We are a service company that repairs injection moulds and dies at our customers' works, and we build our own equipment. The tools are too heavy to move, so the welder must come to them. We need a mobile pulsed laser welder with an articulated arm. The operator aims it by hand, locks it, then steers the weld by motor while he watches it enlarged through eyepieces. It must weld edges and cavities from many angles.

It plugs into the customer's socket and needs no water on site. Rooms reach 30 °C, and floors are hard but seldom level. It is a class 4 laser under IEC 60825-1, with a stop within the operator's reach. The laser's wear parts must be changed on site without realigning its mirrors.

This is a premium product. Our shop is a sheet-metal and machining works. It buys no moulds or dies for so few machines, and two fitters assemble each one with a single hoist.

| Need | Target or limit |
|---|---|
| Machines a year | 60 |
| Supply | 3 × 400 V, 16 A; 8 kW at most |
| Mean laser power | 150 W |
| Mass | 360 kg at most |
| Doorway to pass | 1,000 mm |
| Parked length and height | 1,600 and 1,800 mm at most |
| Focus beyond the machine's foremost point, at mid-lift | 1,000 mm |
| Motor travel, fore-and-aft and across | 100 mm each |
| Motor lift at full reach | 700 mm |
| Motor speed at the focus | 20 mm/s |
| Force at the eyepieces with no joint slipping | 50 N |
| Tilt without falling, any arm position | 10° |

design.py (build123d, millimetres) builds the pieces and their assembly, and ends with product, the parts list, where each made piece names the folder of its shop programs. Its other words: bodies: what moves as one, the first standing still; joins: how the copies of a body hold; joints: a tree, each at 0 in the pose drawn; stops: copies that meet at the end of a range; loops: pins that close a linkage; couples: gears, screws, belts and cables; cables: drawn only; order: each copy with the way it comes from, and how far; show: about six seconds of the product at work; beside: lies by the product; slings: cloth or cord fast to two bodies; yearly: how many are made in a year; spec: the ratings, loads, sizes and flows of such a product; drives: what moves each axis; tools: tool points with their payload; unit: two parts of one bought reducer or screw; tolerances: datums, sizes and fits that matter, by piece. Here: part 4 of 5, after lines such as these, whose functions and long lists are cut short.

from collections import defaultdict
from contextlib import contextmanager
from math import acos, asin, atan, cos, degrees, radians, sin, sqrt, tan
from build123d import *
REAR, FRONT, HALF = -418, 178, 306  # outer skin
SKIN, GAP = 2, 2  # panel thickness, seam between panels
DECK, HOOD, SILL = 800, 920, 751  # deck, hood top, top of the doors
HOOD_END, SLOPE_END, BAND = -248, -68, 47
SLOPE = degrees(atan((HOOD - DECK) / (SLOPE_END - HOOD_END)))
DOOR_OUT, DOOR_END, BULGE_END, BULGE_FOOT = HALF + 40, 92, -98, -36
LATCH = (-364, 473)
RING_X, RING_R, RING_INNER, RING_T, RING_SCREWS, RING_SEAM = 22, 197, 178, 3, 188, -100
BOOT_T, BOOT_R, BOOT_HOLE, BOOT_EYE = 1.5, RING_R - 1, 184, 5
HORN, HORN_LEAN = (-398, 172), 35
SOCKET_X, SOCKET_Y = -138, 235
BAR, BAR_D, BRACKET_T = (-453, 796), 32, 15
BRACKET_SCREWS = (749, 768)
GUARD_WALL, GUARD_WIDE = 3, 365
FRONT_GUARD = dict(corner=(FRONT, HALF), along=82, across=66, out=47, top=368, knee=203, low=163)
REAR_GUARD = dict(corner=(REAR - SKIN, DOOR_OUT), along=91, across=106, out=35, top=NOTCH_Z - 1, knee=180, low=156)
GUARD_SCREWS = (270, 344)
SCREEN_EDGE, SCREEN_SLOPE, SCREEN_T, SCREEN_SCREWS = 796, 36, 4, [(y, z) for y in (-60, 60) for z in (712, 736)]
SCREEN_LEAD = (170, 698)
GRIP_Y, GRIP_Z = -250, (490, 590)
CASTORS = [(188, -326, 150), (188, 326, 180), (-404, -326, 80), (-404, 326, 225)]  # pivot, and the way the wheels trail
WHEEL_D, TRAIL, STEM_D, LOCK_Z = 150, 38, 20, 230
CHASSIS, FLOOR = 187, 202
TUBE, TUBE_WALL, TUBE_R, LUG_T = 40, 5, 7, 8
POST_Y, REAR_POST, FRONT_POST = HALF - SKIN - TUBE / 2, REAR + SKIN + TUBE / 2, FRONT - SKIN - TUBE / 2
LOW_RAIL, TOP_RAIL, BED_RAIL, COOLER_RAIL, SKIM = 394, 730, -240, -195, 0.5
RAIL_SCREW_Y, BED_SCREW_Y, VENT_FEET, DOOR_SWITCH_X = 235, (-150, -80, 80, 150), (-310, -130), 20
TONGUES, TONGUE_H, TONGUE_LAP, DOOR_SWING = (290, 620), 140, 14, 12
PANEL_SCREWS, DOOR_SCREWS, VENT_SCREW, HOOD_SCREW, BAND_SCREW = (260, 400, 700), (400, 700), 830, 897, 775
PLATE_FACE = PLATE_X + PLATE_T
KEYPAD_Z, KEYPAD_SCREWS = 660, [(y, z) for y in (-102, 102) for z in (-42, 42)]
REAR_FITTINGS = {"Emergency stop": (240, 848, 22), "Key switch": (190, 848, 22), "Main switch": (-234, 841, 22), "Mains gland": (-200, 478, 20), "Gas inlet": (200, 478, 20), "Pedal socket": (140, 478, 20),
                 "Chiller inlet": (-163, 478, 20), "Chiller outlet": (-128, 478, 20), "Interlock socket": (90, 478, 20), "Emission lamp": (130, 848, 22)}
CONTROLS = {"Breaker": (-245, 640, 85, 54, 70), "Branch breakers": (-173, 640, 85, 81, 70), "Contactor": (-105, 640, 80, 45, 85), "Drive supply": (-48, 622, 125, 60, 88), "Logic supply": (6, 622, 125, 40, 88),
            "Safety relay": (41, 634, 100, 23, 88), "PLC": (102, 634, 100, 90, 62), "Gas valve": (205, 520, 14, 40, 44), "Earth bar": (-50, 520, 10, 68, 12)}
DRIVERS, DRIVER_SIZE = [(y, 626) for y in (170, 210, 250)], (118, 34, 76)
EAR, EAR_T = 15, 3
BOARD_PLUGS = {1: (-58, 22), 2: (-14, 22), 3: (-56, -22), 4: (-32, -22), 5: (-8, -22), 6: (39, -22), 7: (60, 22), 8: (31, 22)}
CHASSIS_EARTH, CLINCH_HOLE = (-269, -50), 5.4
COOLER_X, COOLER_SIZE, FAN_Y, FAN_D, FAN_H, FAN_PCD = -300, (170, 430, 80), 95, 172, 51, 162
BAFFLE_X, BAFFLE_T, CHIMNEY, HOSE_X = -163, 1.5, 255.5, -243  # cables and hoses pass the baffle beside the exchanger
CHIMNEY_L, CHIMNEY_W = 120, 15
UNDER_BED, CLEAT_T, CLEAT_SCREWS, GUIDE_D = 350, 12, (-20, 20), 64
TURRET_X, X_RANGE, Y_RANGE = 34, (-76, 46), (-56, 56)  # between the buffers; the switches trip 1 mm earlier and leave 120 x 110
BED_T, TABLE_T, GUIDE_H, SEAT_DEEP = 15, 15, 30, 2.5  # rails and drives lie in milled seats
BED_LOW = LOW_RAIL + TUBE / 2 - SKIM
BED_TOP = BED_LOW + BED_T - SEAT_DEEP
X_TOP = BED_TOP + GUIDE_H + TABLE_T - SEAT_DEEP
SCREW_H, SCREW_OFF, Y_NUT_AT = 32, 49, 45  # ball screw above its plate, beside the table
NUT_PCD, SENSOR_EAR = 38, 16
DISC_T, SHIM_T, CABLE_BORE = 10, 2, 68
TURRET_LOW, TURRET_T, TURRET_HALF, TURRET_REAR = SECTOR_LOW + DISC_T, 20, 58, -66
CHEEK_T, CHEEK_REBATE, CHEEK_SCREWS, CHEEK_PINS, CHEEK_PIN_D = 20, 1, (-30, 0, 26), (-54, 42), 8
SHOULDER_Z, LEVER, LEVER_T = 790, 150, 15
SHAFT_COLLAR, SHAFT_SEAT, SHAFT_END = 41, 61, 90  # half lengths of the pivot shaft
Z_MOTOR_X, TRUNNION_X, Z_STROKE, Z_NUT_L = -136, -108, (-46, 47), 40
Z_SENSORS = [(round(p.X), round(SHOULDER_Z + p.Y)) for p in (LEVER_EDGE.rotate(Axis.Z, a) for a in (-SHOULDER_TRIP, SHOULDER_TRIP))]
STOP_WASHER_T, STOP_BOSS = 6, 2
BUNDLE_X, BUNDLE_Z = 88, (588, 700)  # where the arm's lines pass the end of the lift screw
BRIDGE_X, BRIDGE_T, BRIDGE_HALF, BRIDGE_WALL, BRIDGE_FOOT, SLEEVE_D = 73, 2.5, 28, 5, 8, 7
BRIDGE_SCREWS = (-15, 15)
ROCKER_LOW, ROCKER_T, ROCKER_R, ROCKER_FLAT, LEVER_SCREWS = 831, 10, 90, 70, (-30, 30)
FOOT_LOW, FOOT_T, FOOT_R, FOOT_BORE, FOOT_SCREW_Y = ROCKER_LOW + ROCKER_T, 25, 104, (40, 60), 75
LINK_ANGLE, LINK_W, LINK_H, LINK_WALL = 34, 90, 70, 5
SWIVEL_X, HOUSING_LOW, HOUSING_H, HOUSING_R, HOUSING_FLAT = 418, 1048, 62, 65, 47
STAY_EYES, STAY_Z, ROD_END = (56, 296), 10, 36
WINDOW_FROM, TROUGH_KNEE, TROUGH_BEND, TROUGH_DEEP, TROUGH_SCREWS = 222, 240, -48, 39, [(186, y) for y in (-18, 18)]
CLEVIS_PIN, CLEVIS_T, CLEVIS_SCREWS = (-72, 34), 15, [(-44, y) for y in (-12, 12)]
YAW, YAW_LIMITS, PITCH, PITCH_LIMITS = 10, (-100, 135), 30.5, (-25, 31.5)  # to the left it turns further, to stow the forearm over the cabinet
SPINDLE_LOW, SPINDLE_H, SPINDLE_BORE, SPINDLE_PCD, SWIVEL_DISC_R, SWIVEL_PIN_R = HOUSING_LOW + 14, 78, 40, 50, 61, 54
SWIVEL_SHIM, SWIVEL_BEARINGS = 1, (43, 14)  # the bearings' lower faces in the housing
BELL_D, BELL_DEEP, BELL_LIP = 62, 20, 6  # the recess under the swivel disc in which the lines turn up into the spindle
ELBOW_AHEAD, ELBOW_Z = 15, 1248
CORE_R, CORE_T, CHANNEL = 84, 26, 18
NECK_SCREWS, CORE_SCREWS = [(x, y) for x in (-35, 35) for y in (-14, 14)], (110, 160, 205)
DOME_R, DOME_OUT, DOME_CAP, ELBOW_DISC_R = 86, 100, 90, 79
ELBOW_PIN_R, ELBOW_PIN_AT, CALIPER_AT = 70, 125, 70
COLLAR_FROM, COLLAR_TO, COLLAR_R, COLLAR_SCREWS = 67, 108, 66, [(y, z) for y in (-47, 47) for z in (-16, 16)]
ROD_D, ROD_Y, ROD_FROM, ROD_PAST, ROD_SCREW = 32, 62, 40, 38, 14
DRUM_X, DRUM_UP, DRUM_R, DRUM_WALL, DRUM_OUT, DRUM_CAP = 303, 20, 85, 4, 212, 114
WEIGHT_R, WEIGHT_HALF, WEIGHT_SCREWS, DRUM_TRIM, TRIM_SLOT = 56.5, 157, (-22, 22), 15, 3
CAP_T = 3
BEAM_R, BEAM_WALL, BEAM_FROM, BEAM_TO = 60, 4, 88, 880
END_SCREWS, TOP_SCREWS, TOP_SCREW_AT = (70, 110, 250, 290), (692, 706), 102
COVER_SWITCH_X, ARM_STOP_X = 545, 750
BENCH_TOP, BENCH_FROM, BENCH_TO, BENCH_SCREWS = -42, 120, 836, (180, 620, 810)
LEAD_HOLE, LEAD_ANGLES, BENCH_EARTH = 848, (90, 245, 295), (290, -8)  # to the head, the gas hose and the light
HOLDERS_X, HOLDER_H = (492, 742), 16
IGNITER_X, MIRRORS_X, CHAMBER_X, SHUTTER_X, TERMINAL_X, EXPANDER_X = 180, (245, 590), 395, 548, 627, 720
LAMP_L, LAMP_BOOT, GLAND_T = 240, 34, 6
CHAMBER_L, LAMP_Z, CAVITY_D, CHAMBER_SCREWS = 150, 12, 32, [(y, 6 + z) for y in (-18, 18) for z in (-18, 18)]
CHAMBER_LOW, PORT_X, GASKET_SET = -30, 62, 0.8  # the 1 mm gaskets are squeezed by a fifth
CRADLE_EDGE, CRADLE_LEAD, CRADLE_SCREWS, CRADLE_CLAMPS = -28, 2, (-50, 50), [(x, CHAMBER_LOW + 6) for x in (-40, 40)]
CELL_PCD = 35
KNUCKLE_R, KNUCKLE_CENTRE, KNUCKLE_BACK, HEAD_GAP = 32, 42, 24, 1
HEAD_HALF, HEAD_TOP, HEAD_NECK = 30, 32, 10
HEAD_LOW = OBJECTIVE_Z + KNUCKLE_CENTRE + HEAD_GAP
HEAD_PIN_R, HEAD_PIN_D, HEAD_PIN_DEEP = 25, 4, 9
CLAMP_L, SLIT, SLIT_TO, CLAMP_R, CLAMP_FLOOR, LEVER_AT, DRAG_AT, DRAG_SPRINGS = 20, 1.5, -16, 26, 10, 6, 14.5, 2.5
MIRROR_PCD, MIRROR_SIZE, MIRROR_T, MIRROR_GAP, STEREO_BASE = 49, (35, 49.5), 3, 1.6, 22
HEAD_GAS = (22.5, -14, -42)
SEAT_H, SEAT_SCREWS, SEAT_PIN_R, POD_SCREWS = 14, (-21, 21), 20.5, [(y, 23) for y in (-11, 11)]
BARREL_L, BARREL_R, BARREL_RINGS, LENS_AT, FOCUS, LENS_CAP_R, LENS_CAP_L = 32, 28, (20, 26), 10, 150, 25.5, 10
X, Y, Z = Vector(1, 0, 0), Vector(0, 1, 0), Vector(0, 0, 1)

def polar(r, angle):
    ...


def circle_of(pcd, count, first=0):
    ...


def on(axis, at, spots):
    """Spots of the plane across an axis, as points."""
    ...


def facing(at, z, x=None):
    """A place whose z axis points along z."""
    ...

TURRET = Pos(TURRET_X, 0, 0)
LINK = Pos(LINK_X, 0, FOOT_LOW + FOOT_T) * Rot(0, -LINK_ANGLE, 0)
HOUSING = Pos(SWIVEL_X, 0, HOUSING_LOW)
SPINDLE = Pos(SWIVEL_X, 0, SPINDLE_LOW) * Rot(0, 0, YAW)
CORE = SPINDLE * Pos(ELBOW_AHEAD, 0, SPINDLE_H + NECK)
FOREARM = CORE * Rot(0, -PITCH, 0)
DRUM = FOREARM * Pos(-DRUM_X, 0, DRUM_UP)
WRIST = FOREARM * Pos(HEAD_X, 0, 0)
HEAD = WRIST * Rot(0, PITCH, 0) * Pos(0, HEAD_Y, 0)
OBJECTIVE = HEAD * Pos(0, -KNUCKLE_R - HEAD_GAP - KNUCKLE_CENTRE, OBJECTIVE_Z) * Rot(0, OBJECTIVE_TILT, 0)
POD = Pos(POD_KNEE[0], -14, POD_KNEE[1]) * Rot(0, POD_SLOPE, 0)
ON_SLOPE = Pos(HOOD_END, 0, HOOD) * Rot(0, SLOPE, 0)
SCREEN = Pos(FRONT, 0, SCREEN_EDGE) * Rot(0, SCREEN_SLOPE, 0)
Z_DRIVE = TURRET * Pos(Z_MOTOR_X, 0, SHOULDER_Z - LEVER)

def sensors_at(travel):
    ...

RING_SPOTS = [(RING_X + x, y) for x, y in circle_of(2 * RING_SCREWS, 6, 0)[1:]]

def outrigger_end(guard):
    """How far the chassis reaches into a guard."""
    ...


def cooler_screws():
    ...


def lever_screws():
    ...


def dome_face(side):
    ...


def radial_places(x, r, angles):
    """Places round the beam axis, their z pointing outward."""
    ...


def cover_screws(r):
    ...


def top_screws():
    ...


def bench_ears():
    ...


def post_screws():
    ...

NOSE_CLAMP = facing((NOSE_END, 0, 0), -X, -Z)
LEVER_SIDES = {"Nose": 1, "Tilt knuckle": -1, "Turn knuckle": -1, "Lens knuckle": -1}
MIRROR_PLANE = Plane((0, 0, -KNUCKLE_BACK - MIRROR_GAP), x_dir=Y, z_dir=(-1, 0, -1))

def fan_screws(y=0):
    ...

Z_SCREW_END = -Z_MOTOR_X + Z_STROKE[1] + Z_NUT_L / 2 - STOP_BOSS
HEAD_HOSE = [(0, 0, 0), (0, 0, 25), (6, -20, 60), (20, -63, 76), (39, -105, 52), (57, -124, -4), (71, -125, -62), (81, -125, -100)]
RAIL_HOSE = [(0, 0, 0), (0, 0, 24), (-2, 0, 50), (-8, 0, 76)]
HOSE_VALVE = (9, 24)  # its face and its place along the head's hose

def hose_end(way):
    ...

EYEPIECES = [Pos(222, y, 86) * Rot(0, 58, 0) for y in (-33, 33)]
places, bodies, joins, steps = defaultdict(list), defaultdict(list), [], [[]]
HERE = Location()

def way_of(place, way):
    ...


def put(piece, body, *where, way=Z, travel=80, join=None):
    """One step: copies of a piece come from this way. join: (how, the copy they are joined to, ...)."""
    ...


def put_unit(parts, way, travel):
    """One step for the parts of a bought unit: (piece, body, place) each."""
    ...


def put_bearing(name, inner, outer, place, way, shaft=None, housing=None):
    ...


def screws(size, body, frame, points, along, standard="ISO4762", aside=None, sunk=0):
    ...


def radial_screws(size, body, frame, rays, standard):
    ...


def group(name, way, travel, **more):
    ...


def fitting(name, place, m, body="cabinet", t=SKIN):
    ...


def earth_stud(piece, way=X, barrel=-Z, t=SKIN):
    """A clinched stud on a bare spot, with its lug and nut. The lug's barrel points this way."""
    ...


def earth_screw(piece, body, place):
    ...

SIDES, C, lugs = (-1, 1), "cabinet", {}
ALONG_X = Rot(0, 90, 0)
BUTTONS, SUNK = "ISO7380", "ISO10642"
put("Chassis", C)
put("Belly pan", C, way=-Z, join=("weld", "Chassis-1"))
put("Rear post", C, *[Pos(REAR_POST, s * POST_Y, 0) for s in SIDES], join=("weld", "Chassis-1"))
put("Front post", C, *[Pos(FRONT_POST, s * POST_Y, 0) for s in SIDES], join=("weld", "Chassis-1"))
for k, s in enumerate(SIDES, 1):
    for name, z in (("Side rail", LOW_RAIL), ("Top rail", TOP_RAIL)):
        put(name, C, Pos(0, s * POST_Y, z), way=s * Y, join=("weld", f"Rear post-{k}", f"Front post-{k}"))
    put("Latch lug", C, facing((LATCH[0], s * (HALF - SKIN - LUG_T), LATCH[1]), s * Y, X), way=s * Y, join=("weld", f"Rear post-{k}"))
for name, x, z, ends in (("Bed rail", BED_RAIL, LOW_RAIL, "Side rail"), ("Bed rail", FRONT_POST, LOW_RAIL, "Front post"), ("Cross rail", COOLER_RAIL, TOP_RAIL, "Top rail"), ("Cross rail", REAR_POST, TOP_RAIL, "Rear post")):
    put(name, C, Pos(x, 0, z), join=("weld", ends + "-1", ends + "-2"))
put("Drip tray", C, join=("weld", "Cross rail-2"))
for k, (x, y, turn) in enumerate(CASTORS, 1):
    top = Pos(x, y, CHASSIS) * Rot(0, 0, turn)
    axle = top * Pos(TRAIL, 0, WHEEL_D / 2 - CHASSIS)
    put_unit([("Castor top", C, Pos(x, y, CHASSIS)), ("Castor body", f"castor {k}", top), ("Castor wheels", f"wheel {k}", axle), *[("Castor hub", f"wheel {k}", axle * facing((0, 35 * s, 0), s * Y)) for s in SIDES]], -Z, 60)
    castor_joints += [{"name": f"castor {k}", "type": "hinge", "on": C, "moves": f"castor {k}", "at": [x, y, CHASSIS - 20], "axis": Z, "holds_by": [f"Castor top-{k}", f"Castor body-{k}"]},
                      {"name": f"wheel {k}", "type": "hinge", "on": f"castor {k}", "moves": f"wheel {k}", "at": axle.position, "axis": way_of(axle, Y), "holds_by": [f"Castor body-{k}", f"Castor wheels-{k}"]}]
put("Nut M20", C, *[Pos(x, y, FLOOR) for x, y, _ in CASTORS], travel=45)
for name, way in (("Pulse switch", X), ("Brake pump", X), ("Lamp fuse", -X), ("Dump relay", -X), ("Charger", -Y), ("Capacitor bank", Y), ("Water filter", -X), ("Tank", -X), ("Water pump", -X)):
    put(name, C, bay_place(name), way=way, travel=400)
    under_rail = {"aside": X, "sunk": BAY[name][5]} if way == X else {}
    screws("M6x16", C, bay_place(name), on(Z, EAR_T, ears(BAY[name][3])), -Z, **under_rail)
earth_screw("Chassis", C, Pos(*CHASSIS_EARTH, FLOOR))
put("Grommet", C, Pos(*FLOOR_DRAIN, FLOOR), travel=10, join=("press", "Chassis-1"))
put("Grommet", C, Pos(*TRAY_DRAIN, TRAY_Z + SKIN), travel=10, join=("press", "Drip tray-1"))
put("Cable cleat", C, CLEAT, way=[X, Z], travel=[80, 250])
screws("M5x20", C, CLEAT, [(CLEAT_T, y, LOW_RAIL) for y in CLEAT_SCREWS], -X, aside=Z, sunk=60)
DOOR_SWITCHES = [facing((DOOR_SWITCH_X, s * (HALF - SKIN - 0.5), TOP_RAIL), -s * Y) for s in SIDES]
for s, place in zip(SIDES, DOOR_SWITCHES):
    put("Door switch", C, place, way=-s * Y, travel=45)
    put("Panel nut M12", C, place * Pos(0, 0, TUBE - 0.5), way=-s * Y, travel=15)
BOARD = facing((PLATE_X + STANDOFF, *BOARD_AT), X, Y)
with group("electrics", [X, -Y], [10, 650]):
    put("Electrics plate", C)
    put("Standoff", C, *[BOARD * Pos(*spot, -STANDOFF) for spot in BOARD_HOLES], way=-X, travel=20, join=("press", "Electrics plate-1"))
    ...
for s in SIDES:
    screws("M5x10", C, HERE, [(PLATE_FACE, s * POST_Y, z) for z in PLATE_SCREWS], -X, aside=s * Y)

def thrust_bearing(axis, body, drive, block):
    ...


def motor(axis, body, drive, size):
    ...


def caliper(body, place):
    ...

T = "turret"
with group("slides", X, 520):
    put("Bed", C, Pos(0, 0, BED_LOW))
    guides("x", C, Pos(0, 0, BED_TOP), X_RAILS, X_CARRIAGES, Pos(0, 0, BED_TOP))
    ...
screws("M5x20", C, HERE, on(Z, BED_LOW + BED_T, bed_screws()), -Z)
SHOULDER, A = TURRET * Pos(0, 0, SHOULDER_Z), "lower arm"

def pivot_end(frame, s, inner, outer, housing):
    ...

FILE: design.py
with group("shoulder", X, 400):
    with group("z drive", Z, 30):
        thrust_bearing("z", "z drive", Z_DRIVE, put("Trunnion block", "z drive", Z_DRIVE))
        for s in SIDES:
            put("Pin 12x40", "z drive", Z_DRIVE * facing((TRUNNION_X - Z_MOTOR_X, s * (TURRET_HALF - 21), 0), s * Y), way=s * Y, travel=30, join=("press", "Trunnion block-1"))
        put_unit([("Z screw", "z screw", Z_DRIVE), ("Z nut", "z nut", SHOULDER * Pos(0, 0, -LEVER))], X, 60)
        put("Stop washer", "z screw", Z_DRIVE * Pos(Z_SCREW_END, 0, 0) * ALONG_X, way=X, travel=10)
        screws("M6x16", "z screw", Z_DRIVE, [(Z_SCREW_END + STOP_WASHER_T, 0, 0)], -X, SUNK)
        motor("z", "z drive", Z_DRIVE, "Lift")
    put("Pivot shaft", A, SHOULDER)
    for s, name in zip(SIDES, ("Right cheek", "Left cheek")):
        lever = put("Lever", A, SHOULDER * Pos(0, s * (SHAFT_COLLAR + LEVER_T / 2) - LEVER_T / 2, 0), way=s * Y, join=("press", "Pivot shaft-1"))
        put("Bush", A, SHOULDER * facing((0, s * SHAFT_COLLAR, -LEVER), s * Y), way=s * Y, travel=20, join=("press", lever))
        if s > 0:
            put("Shaft spacer", A, SHOULDER * facing((0, SHAFT_COLLAR + LEVER_T, 0), Y), way=Y)
        side = put(name, T, SHOULDER, way=s * Y)
        put("Bush", T, SHOULDER * facing((TRUNNION_X, s * TURRET_HALF, -LEVER), s * Y), way=s * Y, travel=25, join=("press", side))
        pivot_end(SHOULDER, s, A, T, side)
    put("Lever switch", T, *[TURRET * facing((x, -SHAFT_COLLAR - LEVER_T - 1.5, z), -Y) for x, z in Z_SENSORS], way=-Y, travel=30)
    put("Panel nut M8", T, *[TURRET * facing((x, -TURRET_HALF - CHEEK_T, z), -Y) for x, z in Z_SENSORS], way=-Y, travel=15)
    put("Rocker disc", A, TURRET * Pos(0, 0, ROCKER_LOW))
    screws("M8x25", A, TURRET, on(Z, FOOT_LOW, lever_screws()), -Z, SUNK)
for s, name in zip(SIDES, ("Right cheek-1", "Left cheek-1")):  # cheeks and turret plate are a numbered set, whose dowel holes were reamed through both
    put("Pin 8x32", T, *[TURRET * facing((x, s * (TURRET_HALF + CHEEK_T), TURRET_LOW + TURRET_T / 2), -s * Y) for x in CHEEK_PINS], way=s * Y, travel=40, join=("press", name, "Turret plate-1"))
    screws("M8x30", T, TURRET, [(x, s * (TURRET_HALF + CHEEK_T), TURRET_LOW + TURRET_T / 2) for x in CHEEK_SCREWS], -s * Y)
with group("cable bridge", X, 120):
    bridge = put("Cable bridge", T, TURRET)
    put("Screw sleeve", T, *[TURRET * Pos(TURRET_HALF, y, TURRET_LOW + TURRET_T / 2) * ALONG_X for y in BRIDGE_SCREWS], way=-X, travel=15, join=("press", bridge))
screws("M5x16", T, TURRET, [(TURRET_HALF + BRIDGE_FOOT, y, TURRET_LOW + TURRET_T / 2) for y in BRIDGE_SCREWS], -X)

# Cooler and covers
COOLER = Pos(COOLER_X, 0, TOP_RAIL + TUBE / 2 + BAFFLE_T)
with group("baffle", Z, 200):
    put("Baffle", C)
    put("Slot grommet", C, *[Pos(HOSE_X - CHIMNEY_L / 2, s * CHIMNEY, TOP_RAIL + TUBE / 2) for s in SIDES], travel=10, join=("press", "Baffle-1"))
put("Exchanger", C, COOLER, travel=200)
screws("M5x12", C, HERE, on(Z, COOLER.position.Z + EAR_T, cooler_screws()), -Z)
put("Fan", C, *[COOLER * Pos(0, s * FAN_Y, COOLER_SIZE[2]) for s in SIDES])
screws("M4x60", C, COOLER, on(Z, COOLER_SIZE[2] + FAN_H, fan_screws(-FAN_Y) + fan_screws(FAN_Y)), -Z)
with group("rear panel", -X, 80):
    put("Rear panel", C)
    for name, (y, z, m) in REAR_FITTINGS.items():
        fitting(name, facing((REAR, y, z), -X), m)
    KEYPAD = facing((REAR, 0, KEYPAD_Z), -X, Y)
    put("Clinch nut", C, *[KEYPAD * facing((*spot, -SKIN), -Z) for spot in KEYPAD_SCREWS], way=X, travel=10, join=("press", "Rear panel-1"))
    earth_stud("Rear panel", barrel=Y)
    put("Keypad", C, KEYPAD, way=-X, travel=40)
    screws("M4x10", C, KEYPAD, on(Z, 5, KEYPAD_SCREWS), -Z, BUTTONS)
screws("M5x10", C, HERE, [(REAR, s * POST_Y, PANEL_SCREWS[0]) for s in SIDES], X, BUTTONS)
with group("front panel", X, 120):
    put("Front panel", C)
    earth_stud("Front panel", -X)
    with group("screen", X, 30):
        put("Screen bracket", C)
        put("Touch screen", C, SCREEN, way=way_of(SCREEN, Z), travel=20)
        screws("M4x10", C, SCREEN, [(110, y, -SCREEN_T) for y in (-50, 50)], Z)
    put("Grommet", C, facing((FRONT, *SCREEN_LEAD), X), way=X, travel=10, join=("press", "Front panel-1"))
    put("Grip", C, Pos(FRONT, GRIP_Y, 0), way=X, travel=20)
    screws("M4x6", C, HERE, on(X, FRONT - SKIN, SCREEN_SCREWS), X, BUTTONS)
    screws("M5x10", C, HERE, on(X, FRONT - SKIN, [(GRIP_Y, z) for z in GRIP_Z]), X, BUTTONS)
for s, hand in zip(SIDES, ("Right", "Left")):
    for sizes, end, fore in ((FRONT_GUARD, "front", 1), (REAR_GUARD, "rear", -1)):
        put(f"{hand} {end} guard", C, way=[Z, X * fore + Y * s], travel=[90, 120])
        screws("M5x12", C, HERE, [(outrigger_end(sizes) + 5 * fore, s * y, CHASSIS + 6) for y in GUARD_SCREWS], -fore * X)
        k, (_, y, _) = next((k, c) for k, c in enumerate(CASTORS, 1) if c[0] * fore > 0 and c[1] * s > 0)
        flare = sizes["out"] - (sizes["out"] - GUARD_WALL) * (LOCK_Z - 7 - sizes["knee"]) / (sizes["top"] - sizes["knee"])
        put("Castor pedal", C, facing((sizes["corner"][0] + fore * round(flare + 3), y, LOCK_Z), Z, fore * X), way=fore * X, travel=55, join=("press", f"Castor top-{k}"))
    put(f"{hand} vent panel", C, way=s * Y)
    feet = [Pos(x, s * POST_Y, TOP_RAIL + TUBE / 2 + SKIN) * Rot(0, 0, 90 - 90 * s) for x in VENT_FEET]
    screws("M5x10", C, feet[0], [(0, 0, 0)], -Z)
    earth_screw(f"{hand} vent panel", C, feet[1])
    with group(hand.lower() + " door", [way_of(Rot(0, 0, -s * DOOR_SWING), -X), s * Y], [30, 80], turn={"at": [DOOR_END + GAP / 2, s * (HALF - SKIN), 0], "axis": Z, "angle": -s * DOOR_SWING}):
        put("Door tongue", C, *[Pos(0, s * (HALF - 1.5 * SKIN), z) for z in TONGUES], way=-s * Y, travel=20, join=("weld", put(f"{hand} door", C)))
        earth_stud(f"{hand} door")
    put("Latch", C, facing((LATCH[0], s * DOOR_OUT, LATCH[1]), s * Y, X), way=s * Y, travel=60)
screws("M5x10", C, HERE, [(REAR - SKIN, s * POST_Y, z) for s in SIDES for z in (*DOOR_SCREWS, VENT_SCREW)], X, BUTTONS)
screws("M5x10", C, HERE, [(FRONT, s * POST_Y, z) for s in SIDES for z in DOOR_SCREWS], -X, BUTTONS)
with group("push bar", -X, 30):
    put("Push bar", C, Pos(BAR[0], 0, BAR[1]))
    for s in SIDES:
        put("Bar bracket", C, Pos(0, s * POST_Y, 0), way=s * Y, travel=20)
        put("Bar cap", C, facing((BAR[0], s * (POST_Y + BRACKET_T / 2), BAR[1]), s * Y), way=s * Y, travel=50, join=("glue", "Push bar-1"))
screws("M5x20", C, HERE, [(REAR - 12, s * POST_Y, z) for s in SIDES for z in BRACKET_SCREWS], X)
SOCKETS = [ON_SLOPE * Pos((SOCKET_X - HOOD_END) / cos(radians(SLOPE)), s * SOCKET_Y, 0) for s in SIDES]
with group("top cover", Z, 200):  # TIG welded
    put("Deck", C)
    put("Hood", C, join=("weld", "Deck-1"))
    put("Scoop", C, join=("weld", "Deck-1", "Hood-1"))
    put("Front band", C, way=-Z, join=("weld", "Deck-1"))
    put("Clinch nut", C, *[facing((*spot, DECK - SKIN), -Z) for spot in RING_SPOTS], way=-Z, travel=10, join=("press", "Deck-1"))
    earth_stud("Hood", barrel=-Y)
    for s, socket in zip(SIDES, SOCKETS):
        fitting("Deck socket", socket, 20)
        horn = Pos(HORN[0], s * HORN[1], HOOD)
        with group(f"horn {s + 2}", Z, 20):
            put("Insert", C, horn * facing((-6, 0, 0), -Z), way=-Z, travel=15, join=("press", put("Horn", C, horn)))  # knurled and set hot
        screws("M5x10", C, horn, [(-6, 0, -SKIN)], Z)
screws("M5x10", C, HERE, [(REAR, s * POST_Y, HOOD_SCREW) for s in SIDES], X, BUTTONS)
screws("M5x10", C, HERE, [(FRONT, s * POST_Y, BAND_SCREW) for s in SIDES], -X, BUTTONS)
put("Boot", C, travel=150)
put("Boot ring", C, Pos(0, 0, DECK + BOOT_T), travel=150)
screws("M4x10", C, HERE, on(Z, DECK + BOOT_T + RING_T, RING_SPOTS), -Z, SUNK)
put("Boot collar", "boot collar", TURRET * Pos(0, 0, FOOT_LOW), travel=20, join=("glue", "Boot-1"))

# Lower link
with group("lower link", Z, 30):  # TIG welded, bored and coated; then both bearings go in under the press, while the housing's other face is free for the anvil
    put("Foot", A, TURRET * Pos(0, 0, FOOT_LOW))
    put("Link", A, LINK, join=("weld", "Foot-1"))
    put("Swivel housing", A, HOUSING, way=X, join=("weld", "Link-1"))
    for z, way in zip(SWIVEL_BEARINGS, (Z, -Z)):
        put_bearing("Swivel bearing", "swivel head", A, HOUSING * Pos(0, 0, z), way, housing="Swivel housing-1")
screws("M10x25", A, TURRET, [(0, s * FOOT_SCREW_Y, FOOT_LOW + FOOT_T - 10) for s in SIDES], -Z)
CLEVIS = TURRET * Pos(0, 0, FOOT_LOW + FOOT_T)
put("Clevis", A, CLEVIS)
screws("M8x50", A, CLEVIS, on(Z, CLEVIS_T, CLEVIS_SCREWS), -Z)
screws("M8x40", A, CLEVIS, [(CLEVIS_PIN[0], -22, CLEVIS_PIN[1])], Y)
put("Rivet nut", A, *[LINK * facing((x, -LINK_W / 2, STAY_Z), -Y) for x in STAY_EYES], way=-Y, travel=20, join=("crimp", "Link-1"))
with group("stay", -Y, 20):
    put("Stay", A, LINK * Pos(sum(STAY_EYES) / 2, -LINK_W / 2 - 9, STAY_Z))
    for x, turn in zip(STAY_EYES, (Rot(180, 0, 0), Rot(0, 0, 180))):
        place = LINK * Pos(x, -LINK_W / 2 - 9, STAY_Z) * turn
        put("Thin nut M8", A, place * Pos(ROD_END, 0, 0) * ALONG_X, way=way_of(place, -X), travel=24)
        put("Rod end", A, place, way=way_of(place, -X), travel=20)
screws("M8x25", A, LINK, [(x, -LINK_W / 2 - 15, STAY_Z) for x in STAY_EYES], Y)

# Upper swivel and elbow
S, F, D, SLOT_FLOOR = "swivel head", "forearm", "drum", TRIM_SLOT - DRUM_UP - ROD_D / 2
SIDEWAYS, OUTWARD, UPWARD = way_of(CORE, Y), way_of(FOREARM, X), way_of(FOREARM, Z)
ELBOW_CALIPER = FOREARM * Rot(0, -CALIPER_AT, 0) * facing((ELBOW_DISC_R, CORE_T + DISC_T / 2, 0), Y, X)


def blue_cap(piece, body, place, d):
    put(piece, body, place, way=way_of(place, Z), travel=10)
    screws("M3x8", body, place, on(Z, CAP_T, circle_of(d - 13, 3)), -Z, SUNK)


put("Pin 10x24", A, HOUSING * Pos(SWIVEL_PIN_R, 0, HOUSING_H - 19), travel=25, join=("press", "Swivel housing-1"))
with group("elbow", Z, 80):  # built on the bench, and lowered in by hoist
    put("Pivot shaft", S, CORE)
    put("Right core", S, CORE, way=-SIDEWAYS, travel=100, join=("press", "Pivot shaft-2"))
    put("Left core", S, CORE, way=SIDEWAYS, travel=100, join=("press", "Pivot shaft-2"))
    put("Elbow disc", S, CORE * Pos(0, CORE_T, 0), way=SIDEWAYS)
    screws("M6x50", S, CORE, on(Y, CORE_T + DISC_T, [polar(52, a) for a in CORE_SCREWS]), -Y, SUNK)
    put("Spindle", S, SPINDLE, way=-Z, travel=20, join=("glue", "Swivel bearing inner-1", "Swivel bearing inner-2"))  # medium-strength retaining compound with activator, once a dry run has given the shim
    screws("M6x30", S, SPINDLE, on(Z, HOUSING_LOW + HOUSING_H + 11 - SPINDLE_LOW, NECK_SCREWS), Z)
    for s, hand in zip(SIDES, ("Right", "Left")):
        with group(hand.lower() + " dome", s * SIDEWAYS, 100):
            half = put(hand + " dome", F, FOREARM)
            put("Drum rod", F, DRUM * Pos(-ROD_PAST, s * ROD_Y, -DRUM_UP), way=-OUTWARD, travel=60, join=("glue", half))  # retaining compound, and a screw across the rod
            screws("M8x35", F, FOREARM, [(-ROD_FROM - ROD_SCREW, s * dome_face(s), 0)], s * Y, SUNK)
            if s < 0:
                put("Pin 8x20", F, FOREARM * facing(on(Y, -dome_face(s) - 14, [polar(ELBOW_PIN_R, ELBOW_PIN_AT)])[0], Y), way=SIDEWAYS, travel=20, join=("press", half))
    put("Elbow spacer", S, CORE * facing((0, SHAFT_COLLAR, 0), Y), way=SIDEWAYS)
    put("Collar", F, FOREARM, way=OUTWARD, travel=40)
    screws("M6x25", F, FOREARM, on(X, BEAM_FROM - 6.5, COLLAR_SCREWS), -X)
    for s, hand in ((1, "Left"), (-1, "Right")):
        pivot_end(FOREARM, s, S, F, hand + " dome-1")
        blue_cap("Dome cap", F, FOREARM * facing((0, s * (DOME_OUT - CAP_T), 0), s * Y, X), DOME_CAP)
    caliper(F, ELBOW_CALIPER)
    with group("drum", -OUTWARD, 150):
        put("Weight", D, DRUM)
        put("Drum shell", D, DRUM, way=SIDEWAYS, travel=340)
        for s in SIDES:
            put("Drum end", D, DRUM * facing((0, s * WEIGHT_HALF, 0), s * Y, s * X), way=s * SIDEWAYS, travel=20)
            screws("M8x20", D, DRUM, [(x, s * (WEIGHT_HALF + 8), -DRUM_UP) for x in WEIGHT_SCREWS], -s * Y)
            blue_cap("Drum cap", D, DRUM * facing((0, s * (DRUM_OUT - CAP_T), 0), s * Y, -Z), DRUM_CAP)
    screws("M8x20", D, DRUM, [(0, -ROD_Y, SLOT_FLOOR - 20.5)], Z, "ISO4026", sunk=32)  # its tip runs in the rod's slot and keeps the drum on when the lever is loose
    put("Drum lever", D, DRUM * facing((0, ROD_Y, SLOT_FLOOR - 55), -Z, (-1, 1, 0)), way=-UPWARD, travel=60)
put("Swivel shim", S, SPINDLE, way=-Z, travel=40)
SWIVEL_DISC = SPINDLE * Pos(0, 0, HOUSING_LOW - 1 - DISC_T - SPINDLE_LOW)
put("Swivel disc", S, SWIVEL_DISC, way=-Z, travel=60)
screws("M5x16", S, SWIVEL_DISC, on(Z, BELL_DEEP, circle_of(SPINDLE_PCD, 6)), Z)
UPPER_CALIPER = HOUSING * Pos(SWIVEL_DISC_R, 0, -1 - DISC_T / 2)
caliper(A, UPPER_CALIPER)
put("Trough", A, HOUSING, way=-Z, travel=40)
screws("M5x10", A, LINK, on(Z, -LINK_H / 2 - 5, TROUGH_SCREWS), Z, BUTTONS)

# Resonator and forearm
BENCH, CHAMBER = FOREARM * Pos(0, 0, BENCH_TOP), FOREARM * Pos(CHAMBER_X, 0, 0)
UNIONS = [CHAMBER * facing((s * PORT_X, s * 24, LAMP_Z / 2), s * Y, X) for s in SIDES]
with group("beam source", OUTWARD, 40):
    put("Beam tube", F, FOREARM, join=("glue", "Collar-1"))
    for ray in radial_places(LEAD_HOLE, BEAM_R, LEAD_ANGLES):
        put("Grommet", F, FOREARM * ray, way=way_of(FOREARM * ray, Z), travel=10, join=("press", "Beam tube-1"))
    with group("resonator", OUTWARD, 780):
        put("Bench", F, FOREARM)
        put("Cradle", F, CHAMBER, way=UPWARD, travel=20)
        earth_screw("Bench", F, BENCH * Pos(*BENCH_EARTH, 0) * Rot(0, 0, 180))
        screws("M5x16", F, CHAMBER, [(x, 0, 6 + BEAM_WALL - BEAM_R) for x in CRADLE_SCREWS], Z)
        for x, turn, glass in zip(MIRRORS_X, (0, 180), ("Rear mirror", "Output coupler")):
            post = FOREARM * Pos(x, 0, 0) * Rot(0, 0, turn)
            cell, way = post * facing((-2, 0, 0), -X, Z), way_of(post, -X)
            with group(glass.lower(), UPWARD, 20):
                put("Mirror post", F, post)
                put("Cell ring", F, cell * Pos(0, 0, -1), way=way, travel=10)
                put(glass, F, cell * Pos(0, 0, 3), way=way, travel=10, join=("glue", put("Mirror cell", F, cell, way=way, travel=10)))
                screws("M4x20", F, cell, on(Z, 8, circle_of(CELL_PCD, 3)), -Z)
        screws("M4x16", F, BENCH, on(Z, 8, post_screws()), -Z)
        for name, x in (("Igniter", IGNITER_X), ("Shutter", SHUTTER_X), ("Expander", EXPANDER_X)):
            put(name, F, BENCH * Pos(x, 0, 0), way=UPWARD, travel=20)
        put("Arm terminal", F, BENCH * Pos(TERMINAL_X, 0, 0) * Rot(0, 0, 90), way=UPWARD, travel=20)
        screws("M4x10", F, BENCH, on(Z, EAR_T, bench_ears()), -Z)
    put("Accessory rail", F, FOREARM * Pos(0, 0, -BEAM_R), way=-UPWARD, travel=20)
    screws("M5x20", F, FOREARM, [(x, 0, -BEAM_R - 5) for x in BENCH_SCREWS], Z)
    radial_screws("M4x6", F, FOREARM, top_screws(), "ISO4762")
    for s in SIDES:
        put("Cover switch", F, FOREARM * facing((COVER_SWITCH_X, s * (BEAM_R - 0.5), 0), -s * Y), way=s * SIDEWAYS, travel=30)
radial_screws("M4x10", F, FOREARM, radial_places(BEAM_FROM + 10, COLLAR_R, END_SCREWS), SUNK)
with group("pump chamber", -SIDEWAYS, 130):  # through the side window, as for a lamp change
    put("Chamber", F, CHAMBER)
    put("Reflector", F, CHAMBER, way=OUTWARD, travel=160, join=("glue", "Chamber-1"))
    put("Flow tube", F, CHAMBER * Pos(6 - PORT_X, 0, LAMP_Z) * ALONG_X, way=OUTWARD, travel=160, join=("glue", "Reflector-1"))  # its ends open into the two ports
    ends = [CHAMBER * facing((s * (CHAMBER_L / 2 + GASKET_SET - 1), 0, 0), s * X, s * Y) for s in SIDES]
    for s, end in zip(SIDES, ends):
        put("Chamber gasket", F, end * Pos(0, 0, (1 - GASKET_SET) / 2), way=s * OUTWARD, travel=10)
        put("End plate", F, end * Pos(0, 0, 1), way=s * OUTWARD, travel=10)
    put("Laser rod", F, CHAMBER * Pos(-90, 0, 0) * ALONG_X, way=OUTWARD, travel=190)
    put("Flash lamp", F, CHAMBER * Pos(-LAMP_L / 2, 0, LAMP_Z) * ALONG_X, way=OUTWARD, travel=LAMP_L)
    for s, end, union in zip(SIDES, ends, UNIONS):
        put("Rod seal", F, end * Pos(0, 0, 9.8), way=s * OUTWARD, travel=30, join=("press", "Laser rod-1"))
        put("Lamp seal", F, end * Pos(0, LAMP_Z, 9.8), way=s * OUTWARD, travel=30, join=("press", "Flash lamp-1"))
        put("Gland plate", F, end * Pos(0, 0, 11), way=s * OUTWARD, travel=40)
        screws("M4x25", F, end, on(Z, 11 + GLAND_T, CHAMBER_SCREWS), -Z)
        put("Lamp connector", F, end * Pos(0, LAMP_Z, 11 + GLAND_T), way=s * OUTWARD, travel=LAMP_BOOT, join=("press", "Flash lamp-1"))
        put("Water union", F, union, way=s * SIDEWAYS, travel=15)
screws("M5x55", F, CHAMBER, on(Y, -24, CRADLE_CLAMPS), Y)
put("Side cover", F, FOREARM * Rot(180, 0, 0), way=-SIDEWAYS, travel=30)
with group("stop cover", SIDEWAYS, 50):
    put("Stop cover", F, FOREARM)
    fitting("Arm stop", FOREARM * facing((ARM_STOP_X, BEAM_R + SKIN, 0), Y, X), 16, F, SKIN + 1)
for s in SIDES:
    side = FOREARM * Rot(90 - 90 * s, 0, 0)
    radial_screws("M4x6", F, side, cover_screws(BEAM_R + SKIN), BUTTONS)
HOLDER_PORTS = []
for x in HOLDERS_X:
    holder = FOREARM * Pos(x, 0, -BEAM_R - 10)
    put("Holder", F, holder, way=-UPWARD, travel=10)
    put("Clamp lever", F, holder * facing((-10, 0, -HOLDER_H), -Z, -Y), way=-UPWARD, travel=30)
    HOLDER_PORTS.append(holder * facing((11, 0, -HOLDER_H), -Z, X))
put("Work light", F, HOLDER_PORTS[0], way=-UPWARD, travel=15, join=("glue", "Holder-1"))  # thread locker
for s in SIDES:
    put("Gas union", F, holder * facing((11, 13 * s, -6), s * Y), way=s * SIDEWAYS, travel=8)


def gas_hose(name, body, place, way, *more):
    put_unit([(name + " hose", body, place), (name + " nozzle", body, place * hose_end(way)), *more], way_of(place, Z), 12)


gas_hose("Rail", F, HOLDER_PORTS[1], RAIL_HOSE)

# Head. A joint's place has its origin on the face that carries the pivot, and z pointing into the housing that turns on it.
W, H, O, L = "wrist", "head", "objective turret", "objective"
TILT_KNUCKLE = WRIST * facing((0, KNUCKLE_CENTRE, 0), -Y, X)
TURN_KNUCKLE = HEAD * facing((0, 0, HEAD_LOW - HEAD_GAP), -Z, Y)
LENS_KNUCKLE = OBJECTIVE * facing((0, KNUCKLE_CENTRE, 0), -Y, Z)
PORT = facing((-KNUCKLE_R, 0, KNUCKLE_CENTRE), -X, Y)

def head_joint(joint, carrier, carrier_copy, pin, housing, body, place, clamp=HERE, first=()):
    """first: a joint that is built on the housing before the housing goes on."""
    way = way_of(joint, Z)
    put("Pin 4x12", carrier, pin * Pos(0, 0, -HEAD_PIN_DEEP), way=way, travel=14, join=("press", carrier_copy))
    put("Friction ring", carrier, joint * Pos(0, 0, -0.1), way=way, travel=10, join=("glue", carrier_copy))
    if first:
        with group(housing.lower(), way, 15):
            put(housing, body, place)
            head_joint(*first)
    else:
        put(housing, body, place, way=way, travel=15)
    put("Head pivot", carrier, joint, way=way, travel=100, join=("glue", carrier_copy))  # thread locker, since the clamp's torque passes through it
    side = LEVER_SIDES[housing]
    lever, drag = (place * clamp * facing((CLAMP_R, s * CLAMP_FLOOR, z), s * Y, Z) for s, z in ((side, LEVER_AT), (-side, DRAG_AT)))
    put("Drag spring", body, drag, way=way_of(drag, Z), travel=24)
    screws("M4x20", body, drag, [(0, 0, DRAG_SPRINGS)], -Z, sunk=12)
    put("Head lever", body, lever, way=way_of(lever, Z), travel=36)


def mirror_in(body, face, holder="Mirror holder", glass="Bending mirror", first=0):
    place = face * Pos(0, 0, MIRROR_GAP)
    put("Mirror gasket", body, face * Pos(0, 0, MIRROR_GAP / 2 - 1) * Rot(0, 0, first), way=way_of(place, Z), travel=10)
    with group(f"mirror {len(places['Mirror gasket'])}", way_of(place, Z), 50):
        put(glass, body, place * MIRROR_PLANE.offset(-MIRROR_T).location, way=way_of(place, MIRROR_PLANE.z_dir), travel=5, join=("glue", put(holder, body, place)))
    screws("M3x10", body, place, on(Z, CAP_T, circle_of(MIRROR_PCD, 3, first)), -Z, SUNK)


UNDER, BACK = Pos(0, 0, -HEAD_GAP), Pos(0, 0, KNUCKLE_CENTRE + KNUCKLE_BACK)
with group("head", OUTWARD, 40):
    put("Head body", H, HEAD)
    head_joint(TILT_KNUCKLE * UNDER, H, "Head body-1", HEAD * facing((0, -HEAD_HALF, -HEAD_PIN_R), -Y), "Tilt knuckle", W, TILT_KNUCKLE,
               first=(TILT_KNUCKLE * PORT, W, "Tilt knuckle-1", TILT_KNUCKLE * PORT * Pos(HEAD_PIN_R, 0, 0), "Nose", F, FOREARM, NOSE_CLAMP))
    head_joint(TURN_KNUCKLE * UNDER, H, "Head body-1", HEAD * facing((HEAD_PIN_R, 0, HEAD_LOW), -Z), "Turn knuckle", O, TURN_KNUCKLE)
    head_joint(LENS_KNUCKLE * UNDER, O, "Turn knuckle-1", TURN_KNUCKLE * PORT * Pos(HEAD_PIN_R, 0, 0), "Lens knuckle", L, LENS_KNUCKLE)
    for body, place in ((W, TILT_KNUCKLE), (O, TURN_KNUCKLE), (L, LENS_KNUCKLE)):
        mirror_in(body, place * BACK)
    mirror_in(H, HEAD * facing((0, KNUCKLE_BACK, 0), Y, -Z) * Rot(0, 0, 180), "Dichroic holder", "Dichroic mirror", 90)
    BARREL = LENS_KNUCKLE * PORT
    put("Lens barrel", L, BARREL, way=way_of(BARREL, Z), travel=12)
    for piece, z in (("Lens", LENS_AT), ("Lens ring", LENS_AT + 9)):
        put(piece, L, BARREL * Pos(0, 0, z), way=way_of(BARREL, Z), travel=30)
    with group("lens cap", way_of(BARREL, Z), 10):
        put("Lens cap", L, BARREL * Pos(0, 0, BARREL_L))
        put("Protective glass", L, BARREL * Pos(0, 0, BARREL_L - 3), way=way_of(BARREL, -Z), travel=10)
        put("Glass ring", L, BARREL * Pos(0, 0, BARREL_L - 3.55), way=way_of(BARREL, -Z), travel=10, join=("press", "Lens cap-1"))
    put("Filter glass", H, HEAD * Pos(0, 0, HEAD_TOP - 7.2), travel=15)
    put("Viewing shutter", H, HEAD * Pos(0, 0, HEAD_TOP - 4.2), travel=15)
    with group("microscope seat", Z, 15):  # its pin keeps the microscope from turning
        put("Pin 4x12", H, HEAD * Pos(0, -SEAT_PIN_R, HEAD_TOP), travel=20, join=("press", put("Microscope seat", H, HEAD * Pos(0, 0, HEAD_TOP))))
    screws("M3x10", H, HEAD, [(x, 0, HEAD_TOP + 5) for x in SEAT_SCREWS], -Z, SUNK)
    with group("pod", way_of(HEAD, X), 15):
        put("Display", H, HEAD * POD * Pos(0, 0, -3), way=way_of(HEAD * POD, -Z), travel=25, join=("glue", put("Display pod", H, HEAD)))
    screws("M4x10", H, HEAD, on(X, HEAD_HALF + 5, POD_SCREWS), -X)
    SCOPE = HEAD * Pos(0, 0, HEAD_TOP + SEAT_H)
    put("Microscope", H, SCOPE, travel=15)
    put("Eyepiece", H, *[SCOPE * place for place in EYEPIECES], way=way_of(SCOPE * EYEPIECES[0], Z), travel=15)
    put("Short thumb screw", H, HEAD * facing((0, 23.5, HEAD_TOP + 9.5), Y), way=SIDEWAYS, travel=12)
    HEAD_UNION = HEAD * facing((HEAD_GAS[0], KNUCKLE_BACK, HEAD_GAS[2]), Y)
    put("Gas union", H, HEAD_UNION, way=SIDEWAYS, travel=8)
    HEAD_PORT = HEAD * facing((HEAD_HALF, *HEAD_GAS[1:]), X, -Z)
    gas_hose("Head", H, HEAD_PORT, HEAD_HOSE, ("Hose valve", H, HEAD_PORT * facing((HOSE_VALVE[0], 0, HOSE_VALVE[1]), X, Z)))
radial_screws("M4x10", F, FOREARM, radial_places(BEAM_TO - 9, BEAM_R, END_SCREWS), SUNK)
JOYSTICK, PEDAL = Pos(-10, 255, DECK), Pos(1140, 440, 0) * Rot(0, 0, -60)
put("Joystick", C, JOYSTICK, travel=20, join=("magnet", "Deck-1"))
put("Pedal", C, PEDAL, travel=20)
PLUG = facing((-560, 60, 34), Y)
put("Mains plug", C, PLUG, travel=20)

# ---------------------------------------------------------------- Cables and hoses
#
# 3 x 400 V, 16 A: plug > main switch > breaker > contactor > charger (7 kW) > capacitor bank (500 V cells, run at 450) > 125 A fuse > pulse switch > igniter > flash lamp.
#   The lamp's 600 A pulses (88 A rms) run in a 2 x 25 mm2 coaxial silicone cable, which loses 12 W/m between the two water hoses.
# Earth: gland > stud on the electrics plate > earth bar > a wire each to the chassis, front and rear panel, both doors, both vent panels, top cover and the laser's bench.
# 230 V through the branch breakers: after the contactor the water pump (1.6 A, motor protector) and the drive supply (2.4 A, C6); before it the logic supply (1 A, C6).
# 48 V, 10 A, drive supply: drivers 1, 2, 3 (5.6 A each) > X motor (3 A), Y motor (3 A), lift motor (2.8 A), each by its own 4 x 1 mm2 cable. Steps are counted from the switches; there are no encoders.
# 24 V, 10 A, logic supply: safety relay, PLC (with keypad, touch screen, joystick and pedal) and J1 of the interface board.
# Safety loop, two channels: rear stop, key switch, room interlock socket, two door switches and, through J7, J6 and the arm cable, the arm's stop and two cover switches > safety relay.
#   Output 1: contactor. Output 2: the pulse switch's enable, the dump relay and the emission lamp. Output 3: SAFE24 on J7, the only supply of beam shutter and brake pump. A signal contact tells the PLC.
#   So a stop, whatever PLC and transistors do, cuts drives and charger, blocks the pulses, empties the bank to 60 V in 5 s, drops the shutter and lets the calipers' springs hold the arm.
# Interface board: J2 four PLC outputs, J3 brake pump (2.5 A, lifts the three calipers), J4 gas valve, J5 fans (3.3 A), J6 arm cable, J7 safety relay, J8 the arm's signals to the PLC.
#   F1, 8 A, guards the board; F2 and F3, 2 A each, guard the two feeds of the arm cable, whose cores are 0.25 mm2.
# Arm cable, 14 cores, 1 A: SAFE24, beam shutter and its monitor; 24 V and ground; the viewing shutter's trigger and monitor; brake switch; CAN for expander and display; both safety channels, out and back.
#   The arm's terminal shares them out to shutter, expander, work light, head, stop and cover switches. The PLC darkens the viewing shutter before each pulse, and fires only once its monitor answers.
# PLC inputs: four limit switches of the slides, two lever switches, tank switch, flow switch, safety relay, both shutters' monitors, brake switch. Outputs: step and direction, charger, pulse switch, J2, viewing shutter.

cables = []


def lead(d, colour, *corners, hanging=False):
    """A cable from corner to corner, each rounded at over three diameters, at its fourth number, or fully where it hangs free; a fifth number divides that bend into so many arcs. A body's name holds for the corners after it."""
    body, points, radii, arcs = C, [], [], []
    for corner in corners:
        if isinstance(corner, str):
            body = corner
        else:
            x, y, z, *more = corner
            points.append((body, Vector(x, y, z)))
            radii += more[:1] or [3.2 * d]
            arcs += more[1:] or [1]
    legs = [b - a for (_, a), (_, b) in zip(points, points[1:])]
    ways = [leg.normalized() for leg in legs]
    backs = [0, *[r * tan(radians(u.get_angle(v)) / 2) for r, u, v in zip(radii[1:], ways, ways[1:])], 0]
    room = [leg.length / max(a + b, 1) for leg, a, b in zip(legs, backs, backs[1:])]
    through = [[points[0][0], points[0][1], ways[0]]]
    for k, (body, point) in enumerate(points[1:-1], 1):
        back = backs[k] * min(0.99 * room[k - 1], 0.99 * room[k], 20 if hanging else 1)
        start, end, between = point - ways[k - 1] * back, point + ways[k] * back, []
        if arcs[k] > 1:
            bend = Edge.make_tangent_arc(start, ways[k - 1], end)
            between = [[body, bend @ (n / arcs[k]), bend % (n / arcs[k])] for n in range(1, arcs[k])]
        through += [[body, start, ways[k - 1]], *between, [body, end, ways[k]]]
    cables.append({"d": d, "finish": colour + " rubber", "through": through + [[points[-1][0], points[-1][1], ways[-1]]]})


def inside(frame, *points):
    return [(frame * Pos(*p)).position for p in points]


def terminal(name, end, depth, aside=0):
    """On the top (1) or bottom (-1) of a unit on the electrics plate."""
    y, z, height = CONTROLS[name][:3] if name in CONTROLS else (*DRIVERS[name], DRIVER_SIZE[0])
    return Vector(PLATE_FACE + depth, y + aside, z + end * height / 2)


def level(point, z):
    return (point.X, point.Y, z)


def jumper(d, colour, a, b, z):
    lead(d, colour, a, level(a, z), level(b, z), b)


def reaching(port, z):
    """The last two corners of a lead that comes at this height."""
    return level(port, z), port


def on_board(number, x):
    """The way out of a plug on the interface board, as far as x."""
    return inside(BOARD, (*BOARD_PLUGS[number], 11), (*BOARD_PLUGS[number], x - BOARD.position.X))


def on_lug(piece):
    return inside(lugs[piece], (0, -38, 2.9), (0, -20, 2.9))


def rear_fitting(name):
    return Vector(REAR + 26, *REAR_FITTINGS[name][:2])


def radial_way(number, *radii):
    """Through one of the beam tube's grommets."""
    return [(LEAD_HOLE, *polar(r, LEAD_ANGLES[number])) for r in radii]


def past_elbow(x, z, pitch=0):
    return Vector(SWIVEL_X + ELBOW_AHEAD, ELBOW_Z) + Vector(x, z).rotate(Axis.Z, pitch)


# The arm's lines are held in the cleat and hang in a loop with 50 mm to spare at the far corner of the slides' travel. From the cable guide to the forearm they lie unclamped, in a braided sleeve (simplified),
# so that they slide at shoulder and elbow and each swivel's twist spreads over 0.6 m or more; all are of a torsion grade.
DROP, ARM_BEND, IN_TROUGH, IN_SPINDLE, BELL_ARCS, LAMP_LEAD = -278, 45, HOUSING_LOW - 28, 3, 6, (138, -16)
ARM_WAY = [(C, DROP, UNDER_BED), (C, -185, UNDER_BED), (C, -105, 250), ("y table", TURRET_X + 6, 372), (T, TURRET_X + 6, 576), *[(T, TURRET_X + BUNDLE_X, z) for z in BUNDLE_Z], (A, TURRET_X + 47, 770), (A, TURRET_X + 47, 870),
           (A, SWIVEL_X - 84, IN_TROUGH), (A, SWIVEL_X + IN_SPINDLE, IN_TROUGH, BELL_ARCS), (S, *past_elbow(IN_SPINDLE - ELBOW_AHEAD, -72)), (S, *past_elbow(72, -1)), (F, *past_elbow(*LAMP_LEAD, PITCH))]


def arm_run(y, lift, count=len(ARM_WAY)):
    """So many corners of the way through cleat, turret, link, spindle and elbow; lift is the distance from the main row."""
    way, run, yawed = [Vector(x, z) for _, x, z, *_ in ARM_WAY], [], Pos(SWIVEL_X, 0, 0) * Rot(0, 0, YAW) * Pos(-SWIVEL_X, 0, 0)
    for (body, _, _, *arcs), a, b, c in zip(ARM_WAY[1 : count + 1], way, way[1:], way[2:]):
        u, v = (b - a).normalized(), (c - b).normalized()
        corner = b + Z.cross(u + v) * lift / (1 + u.dot(v))
        run += [body, (*inside(yawed if body in (S, F) else HERE, (corner.X, y, corner.Y))[0], ARM_BEND - lift * (1 if u.cross(v).Z > 0 else -1), *arcs)]
    return run


def from_above(y, lift, z, count=len(ARM_WAY)):
    return [(DROP, y, z), (DROP, y, UNDER_BED + lift), *arm_run(y, lift, count)]


def from_below(y, z):
    return [(DROP, y, z), (DROP, y, UNDER_BED, ARM_BEND), *arm_run(y, 0)]


# Mains, earth and the lamp's circuit
GLAND, MAIN, STOP, KEY, LAMP = map(rear_fitting, ("Mains gland", "Main switch", "Emergency stop", "Key switch", "Emission lamp"))
lead(13, "black", *inside(PLUG, (0, 0, 0), (0, 0, -90)), (-560, -250, 30), (-530, GLAND.Y, GLAND.Z), (-310, GLAND.Y, GLAND.Z), (-284, -CHIMNEY, 570), (-284, -CHIMNEY, MAIN.Z), (-350, MAIN.Y, MAIN.Z), MAIN)
lead(4, "green", GLAND + (2, 9, 0), (-332, -186, 476), (-332, -104, 470), *inside(lugs["Electrics plate"], (0, -52, 2.9), (0, -20, 2.9)))
for k, (piece, *way) in enumerate((
    ("Right door", (-340, -78, 464), (-340, -225, 464), (-362, -255, 434), (-362, -324, 434)),
    ("Hood", (-334, -80, 505), (-335, -264, 503), (-297, -268, 540), (-296, -CHIMNEY, 620), (-296, -CHIMNEY, 770), (-320, -276, 810), (-366, -262, 897), (-413, -240, 897)),
    ("Right vent panel", (-294, -64, 524), (-294, -150, 536), (-270, -200, 570), (-270, -200, 690), (VENT_FEET[1], -246, 690)),
    ("Front panel", (-340, -57, 498), (-320, -105, 496), (DROP, -108, 496), (DROP, -128, 310), (-240, -130, 300), (-200, -130, 226), (173, -130, 226), (173, -240, 226)),
    ("Rear panel", (-340, -50, 484), (-372, -20, 472)),
    ("Chassis", (-340, -43, 490), (-316, -75, 490), (DROP, -88, 490), (DROP, -88, 320), (CHASSIS_EARTH[0], -88, 290)),
    ("Bench", (-340, -36, 495), (-320, 0, 495), *from_above(0, 10, 495), F, *inside(FOREARM, (132, 0, -7), (172, 29, 2), (BENCH_EARTH[0], 30, 0))),
    ("Left vent panel", (-296, -29, 524), (-296, 150, 536), (-270, 200, 570), (-270, 200, 690), (VENT_FEET[1], 246, 690)),
    ("Left door", (-340, -22, 456), (-362, 225, 456), (-362, 255, 434), (-362, 324, 434)),
)):
    port = terminal("Earth bar", 0, 12, 7 * k - 28)
    lead(4, "green", port, port + 20 * X, *way, *on_lug(piece))
lead(10, "grey", MAIN + (-7, 0, -11), level(MAIN - 7 * X, 790), (-324, -CHIMNEY, 790), terminal("Breaker", 1, 48, -CHIMNEY - CONTROLS["Breaker"][0]))
jumper(10, "grey", terminal("Breaker", -1, 62, -15), terminal("Contactor", -1, 62, -5), 562)
jumper(6, "grey", terminal("Breaker", -1, 20, 5), terminal("Branch breakers", -1, 20, -27), 577)
jumper(6, "grey", terminal("Contactor", 1, 55, -10), terminal("Branch breakers", 1, 55, 17), 704)
jumper(6, "grey", terminal("Branch breakers", 1, 15, -27), terminal("Logic supply", 1, 15, -10), 706)
jumper(6, "grey", terminal("Branch breakers", 1, 23), terminal("Drive supply", 1, 23, -15), 706)
lead(7, "grey", terminal("Branch breakers", -1, 22, 27), (-350, -146, 500), (-300, -146, 484), (-300, 108, 484), (-300, 108, 350), (-330, 108, 315))
lead(10, "grey", *reaching(terminal("Contactor", 1, 33, 8), 713)[::-1], (DROP + 3, -97, 713), (DROP + 3, -162, 713), (DROP, -160, 305), (-227, -160, 305))
lead(10, "red", (-160, -135, 335), (-160, -70, 335), (-160, -50, 385), (-160, 60, 385), (-160, 85, 365), (-160, 122, 365))
lead(10, "red", (-120, 122, 368), (-120, 84, 368), (-120, 84, 252))
lead(10, "red", (-70, 84, 235), (-25, 84, 235))
lead(5, "red", (-200, 122, 365), (-200, 84, 365), (-200, 84, 272))
lead(14, "red", (-25, 0, 216), *from_below(0, 216), F, *inside(FOREARM, (LAMP_LEAD[0], 0, LAMP_LEAD[1]), (IGNITER_X - 30, 0, LAMP_LEAD[1])))
for colour, y, s in (("red", 0, -1), ("black", -10, 1)):
    x = CHAMBER_X + s * (LAMP_L / 2 - 4)
    lead(8, colour, F, *inside(FOREARM, (IGNITER_X + 18, y, -6), (IGNITER_X + 18, y, 46), *[(x - 60, y, 46)] * bool(y), (x, 0, 46), (x, 0, LAMP_Z + 7.5)))

# Drives and their switches; the leads to the X table lie in loops that roll on the bed
for k in range(3):
    jumper(5, "blue", terminal("Drive supply", 1, 58 + 6 * k, 15), terminal(k, 1, 58 + 6 * k), 702)
    jumper(4, "grey", terminal("PLC", -1, 14 + 7 * k, 40), terminal(k, -1, 14 + 7 * k, -10 * bool(k)), 550)
lead(7, "orange", terminal(0, -1, 62), (-310, 170, 458), (-250, 209, 458), *inside(X_DRIVE, (-76, 0, 0)))
Y_LEAD, ON_BED = inside(Y_DRIVE, (-76, 0, 0))[0], BED_LOW + BED_T
lead(7, "orange", terminal(1, -1, 62), (-310, 210, 476), (-290, 150, 476), (-290, -170, 476), (DROP + 4, -225, 480), (DROP + 4, -225, ON_BED + 3.5), (-40, -225, ON_BED + 3.5, 33), (-40, -225, Y_LEAD.Z, 33), "x table", (Y_LEAD.X, -225, Y_LEAD.Z), Y_LEAD)
lead(7, "orange", terminal(2, -1, 62), (-310, 250, 445), (DROP, 160, 445), *from_above(22, 0, 445, 3), T, (TURRET_X + 6, 22, 582), "z drive", *inside(Z_DRIVE, (-60, 0, -58), (-60, 0, -30)))
for k in range(2):
    x, port = sensors_at(X_RANGE)[k], terminal("PLC", -1, 46 + 6 * k, 40)
    lead(3, "grey", *inside(X_DRIVE, (x, -6, 5 - SCREW_H), (x, -46 - 4 * k, 5 - SCREW_H)), (port.X, 163 - 4 * k, BED_TOP + 5), *reaching(port, 470))
    x, port, y, z = sensors_at(Y_RANGE)[k], terminal("PLC", -1, 52 + 6 * k, 20), -208 - 4 * k, X_TOP + 2
    lead(3, "grey", *reaching(port, 462 + 4 * k)[::-1], (-286, 40, 462 + 4 * k), (-286, y + 30, 462 + 4 * k), (DROP, y, ON_BED + 1.5), (-90, y, ON_BED + 1.5, 20), (-90, y, z, 20),
         "x table", (Y_LEAD.X - 45 - 3 * k, y, z), *inside(Y_DRIVE, (x, 45 + 3 * k, 2 - SCREW_H), (x, SENSOR_EAR + 6, 2 - SCREW_H)))
    (x, z), port, y = Z_SENSORS[k], terminal("PLC", -1, 52 + 6 * k, 8), -15 - 4 * k
    lead(3, "grey", *reaching(port, 500 + 4 * k)[::-1], (-304, y, 500 + 4 * k), *from_above(y, 8, 500 + 4 * k, 3), T, *inside(TURRET, (-2, y, 580 - 4 * k), (-80, -44, 580 - 4 * k), (-80 - 4 * k, -96 - 4 * k, 580 - 4 * k), (x, -102 - 4 * k, z), (x, -87.5, z)))

# Safety loop and the relay's outputs
jumper(4, "blue", terminal("Logic supply", 1, 48, 8), terminal("Safety relay", 1, 48), 699)
jumper(3, "yellow", terminal("Safety relay", 1, 14), terminal("PLC", 1, 14, -35), 699)
jumper(4, "yellow", terminal("Safety relay", -1, 80), terminal("Contactor", -1, 80), 544)
lead(4, "yellow", STOP, STOP + 16 * X, KEY + 16 * X, KEY)
lead(3, "yellow", KEY + (-7, -11, 0), LAMP + (-7, 11, 0))
lead(5, "yellow", STOP + (-7, 0, -11), level(STOP - 7 * X, 775), (-350, CHIMNEY, 775), (-350, CHIMNEY, 712), *reaching(terminal("Safety relay", 1, 22), 712))
lead(4, "yellow", rear_fitting("Interlock socket"), (-352, 90, 478), (-352, 41, 500), terminal("Safety relay", -1, 20))
for s, place in zip(SIDES, DOOR_SWITCHES):
    lead(3, "yellow", *inside(place, (0, 0, 50), (0, 0, 66)), (DOOR_SWITCH_X, s * 237, 704), (-260, s * 237, 704), (-266, 41 + 30 * s, 704), *reaching(terminal("Safety relay", 1, 80, 6 * s), 704))
lead(4, "yellow", terminal("Safety relay", -1, 57, 6), (-315, 47, 430), (-268, 60, 400), (-268, 60, 290), (-220, 84, 290), (-220, 84, 272))
lead(4, "yellow", (-180, 76, 250), (-160, 76, 250), (-145, 58, 250), (-25, 58, 250))

# Controls
jumper(4, "blue", terminal("Logic supply", 1, 30, 10), terminal("PLC", 1, 30, -35), 699)
for number, colour, port, z in ((1, "blue", terminal("Logic supply", -1, 51), 540), (2, "grey", terminal("PLC", -1, 45, -40), 545), (8, "grey", terminal("PLC", -1, 39, -40), 545), (7, "yellow", terminal("Safety relay", -1, 33), 545)):
    lead(5, colour, *on_board(number, port.X), *reaching(port, z))
lead(5, "black", *on_board(3, -328), (-328, -252, 225), (-256, -245, 225), (-256, -110, 240), (-25, -110, 240))
lead(3, "black", *on_board(4, -344), (-344, -228, 533), (-344, 160, 533), (-344, 170, 520), (-344, 185, 520))
lead(5, "black", *on_board(5, -266), (-266, -CHIMNEY, 600), (-266, -CHIMNEY, 862), (-300, -215, 862), (-300, -FAN_Y - FAN_D / 2, 862))
lead(5, "black", (-300, FAN_D / 2 - FAN_Y, 862), (-300, FAN_Y - FAN_D / 2, 862))
lead(4, "grey", (REAR + 12, 62, KEYPAD_Z - 34), (REAR + 12, 62, 470), *reaching(terminal("PLC", -1, 14, -40), 470))
lead(5, "black", *inside(SCREEN, (90, 90, 0), (90, 90, -30)), (FRONT + 30, *SCREEN_LEAD), (FRONT - 60, *SCREEN_LEAD), (60, 222, 698), (-250, 222, 698), (-278, 140, 698), (-292, 132, 712), *reaching(terminal("PLC", 1, 44, 30), 712))
for s, socket in zip(SIDES, SOCKETS):
    port = terminal("PLC", 1, 44, 10 * s - 10)
    lead(5, "black", *inside(socket, (0, 0, -26), (0, 0, -33)), (-150, s * 215, 740), (-150, s * 200, 703), (-240, port.Y, 703), (-274, port.Y, 712), *reaching(port, 712))
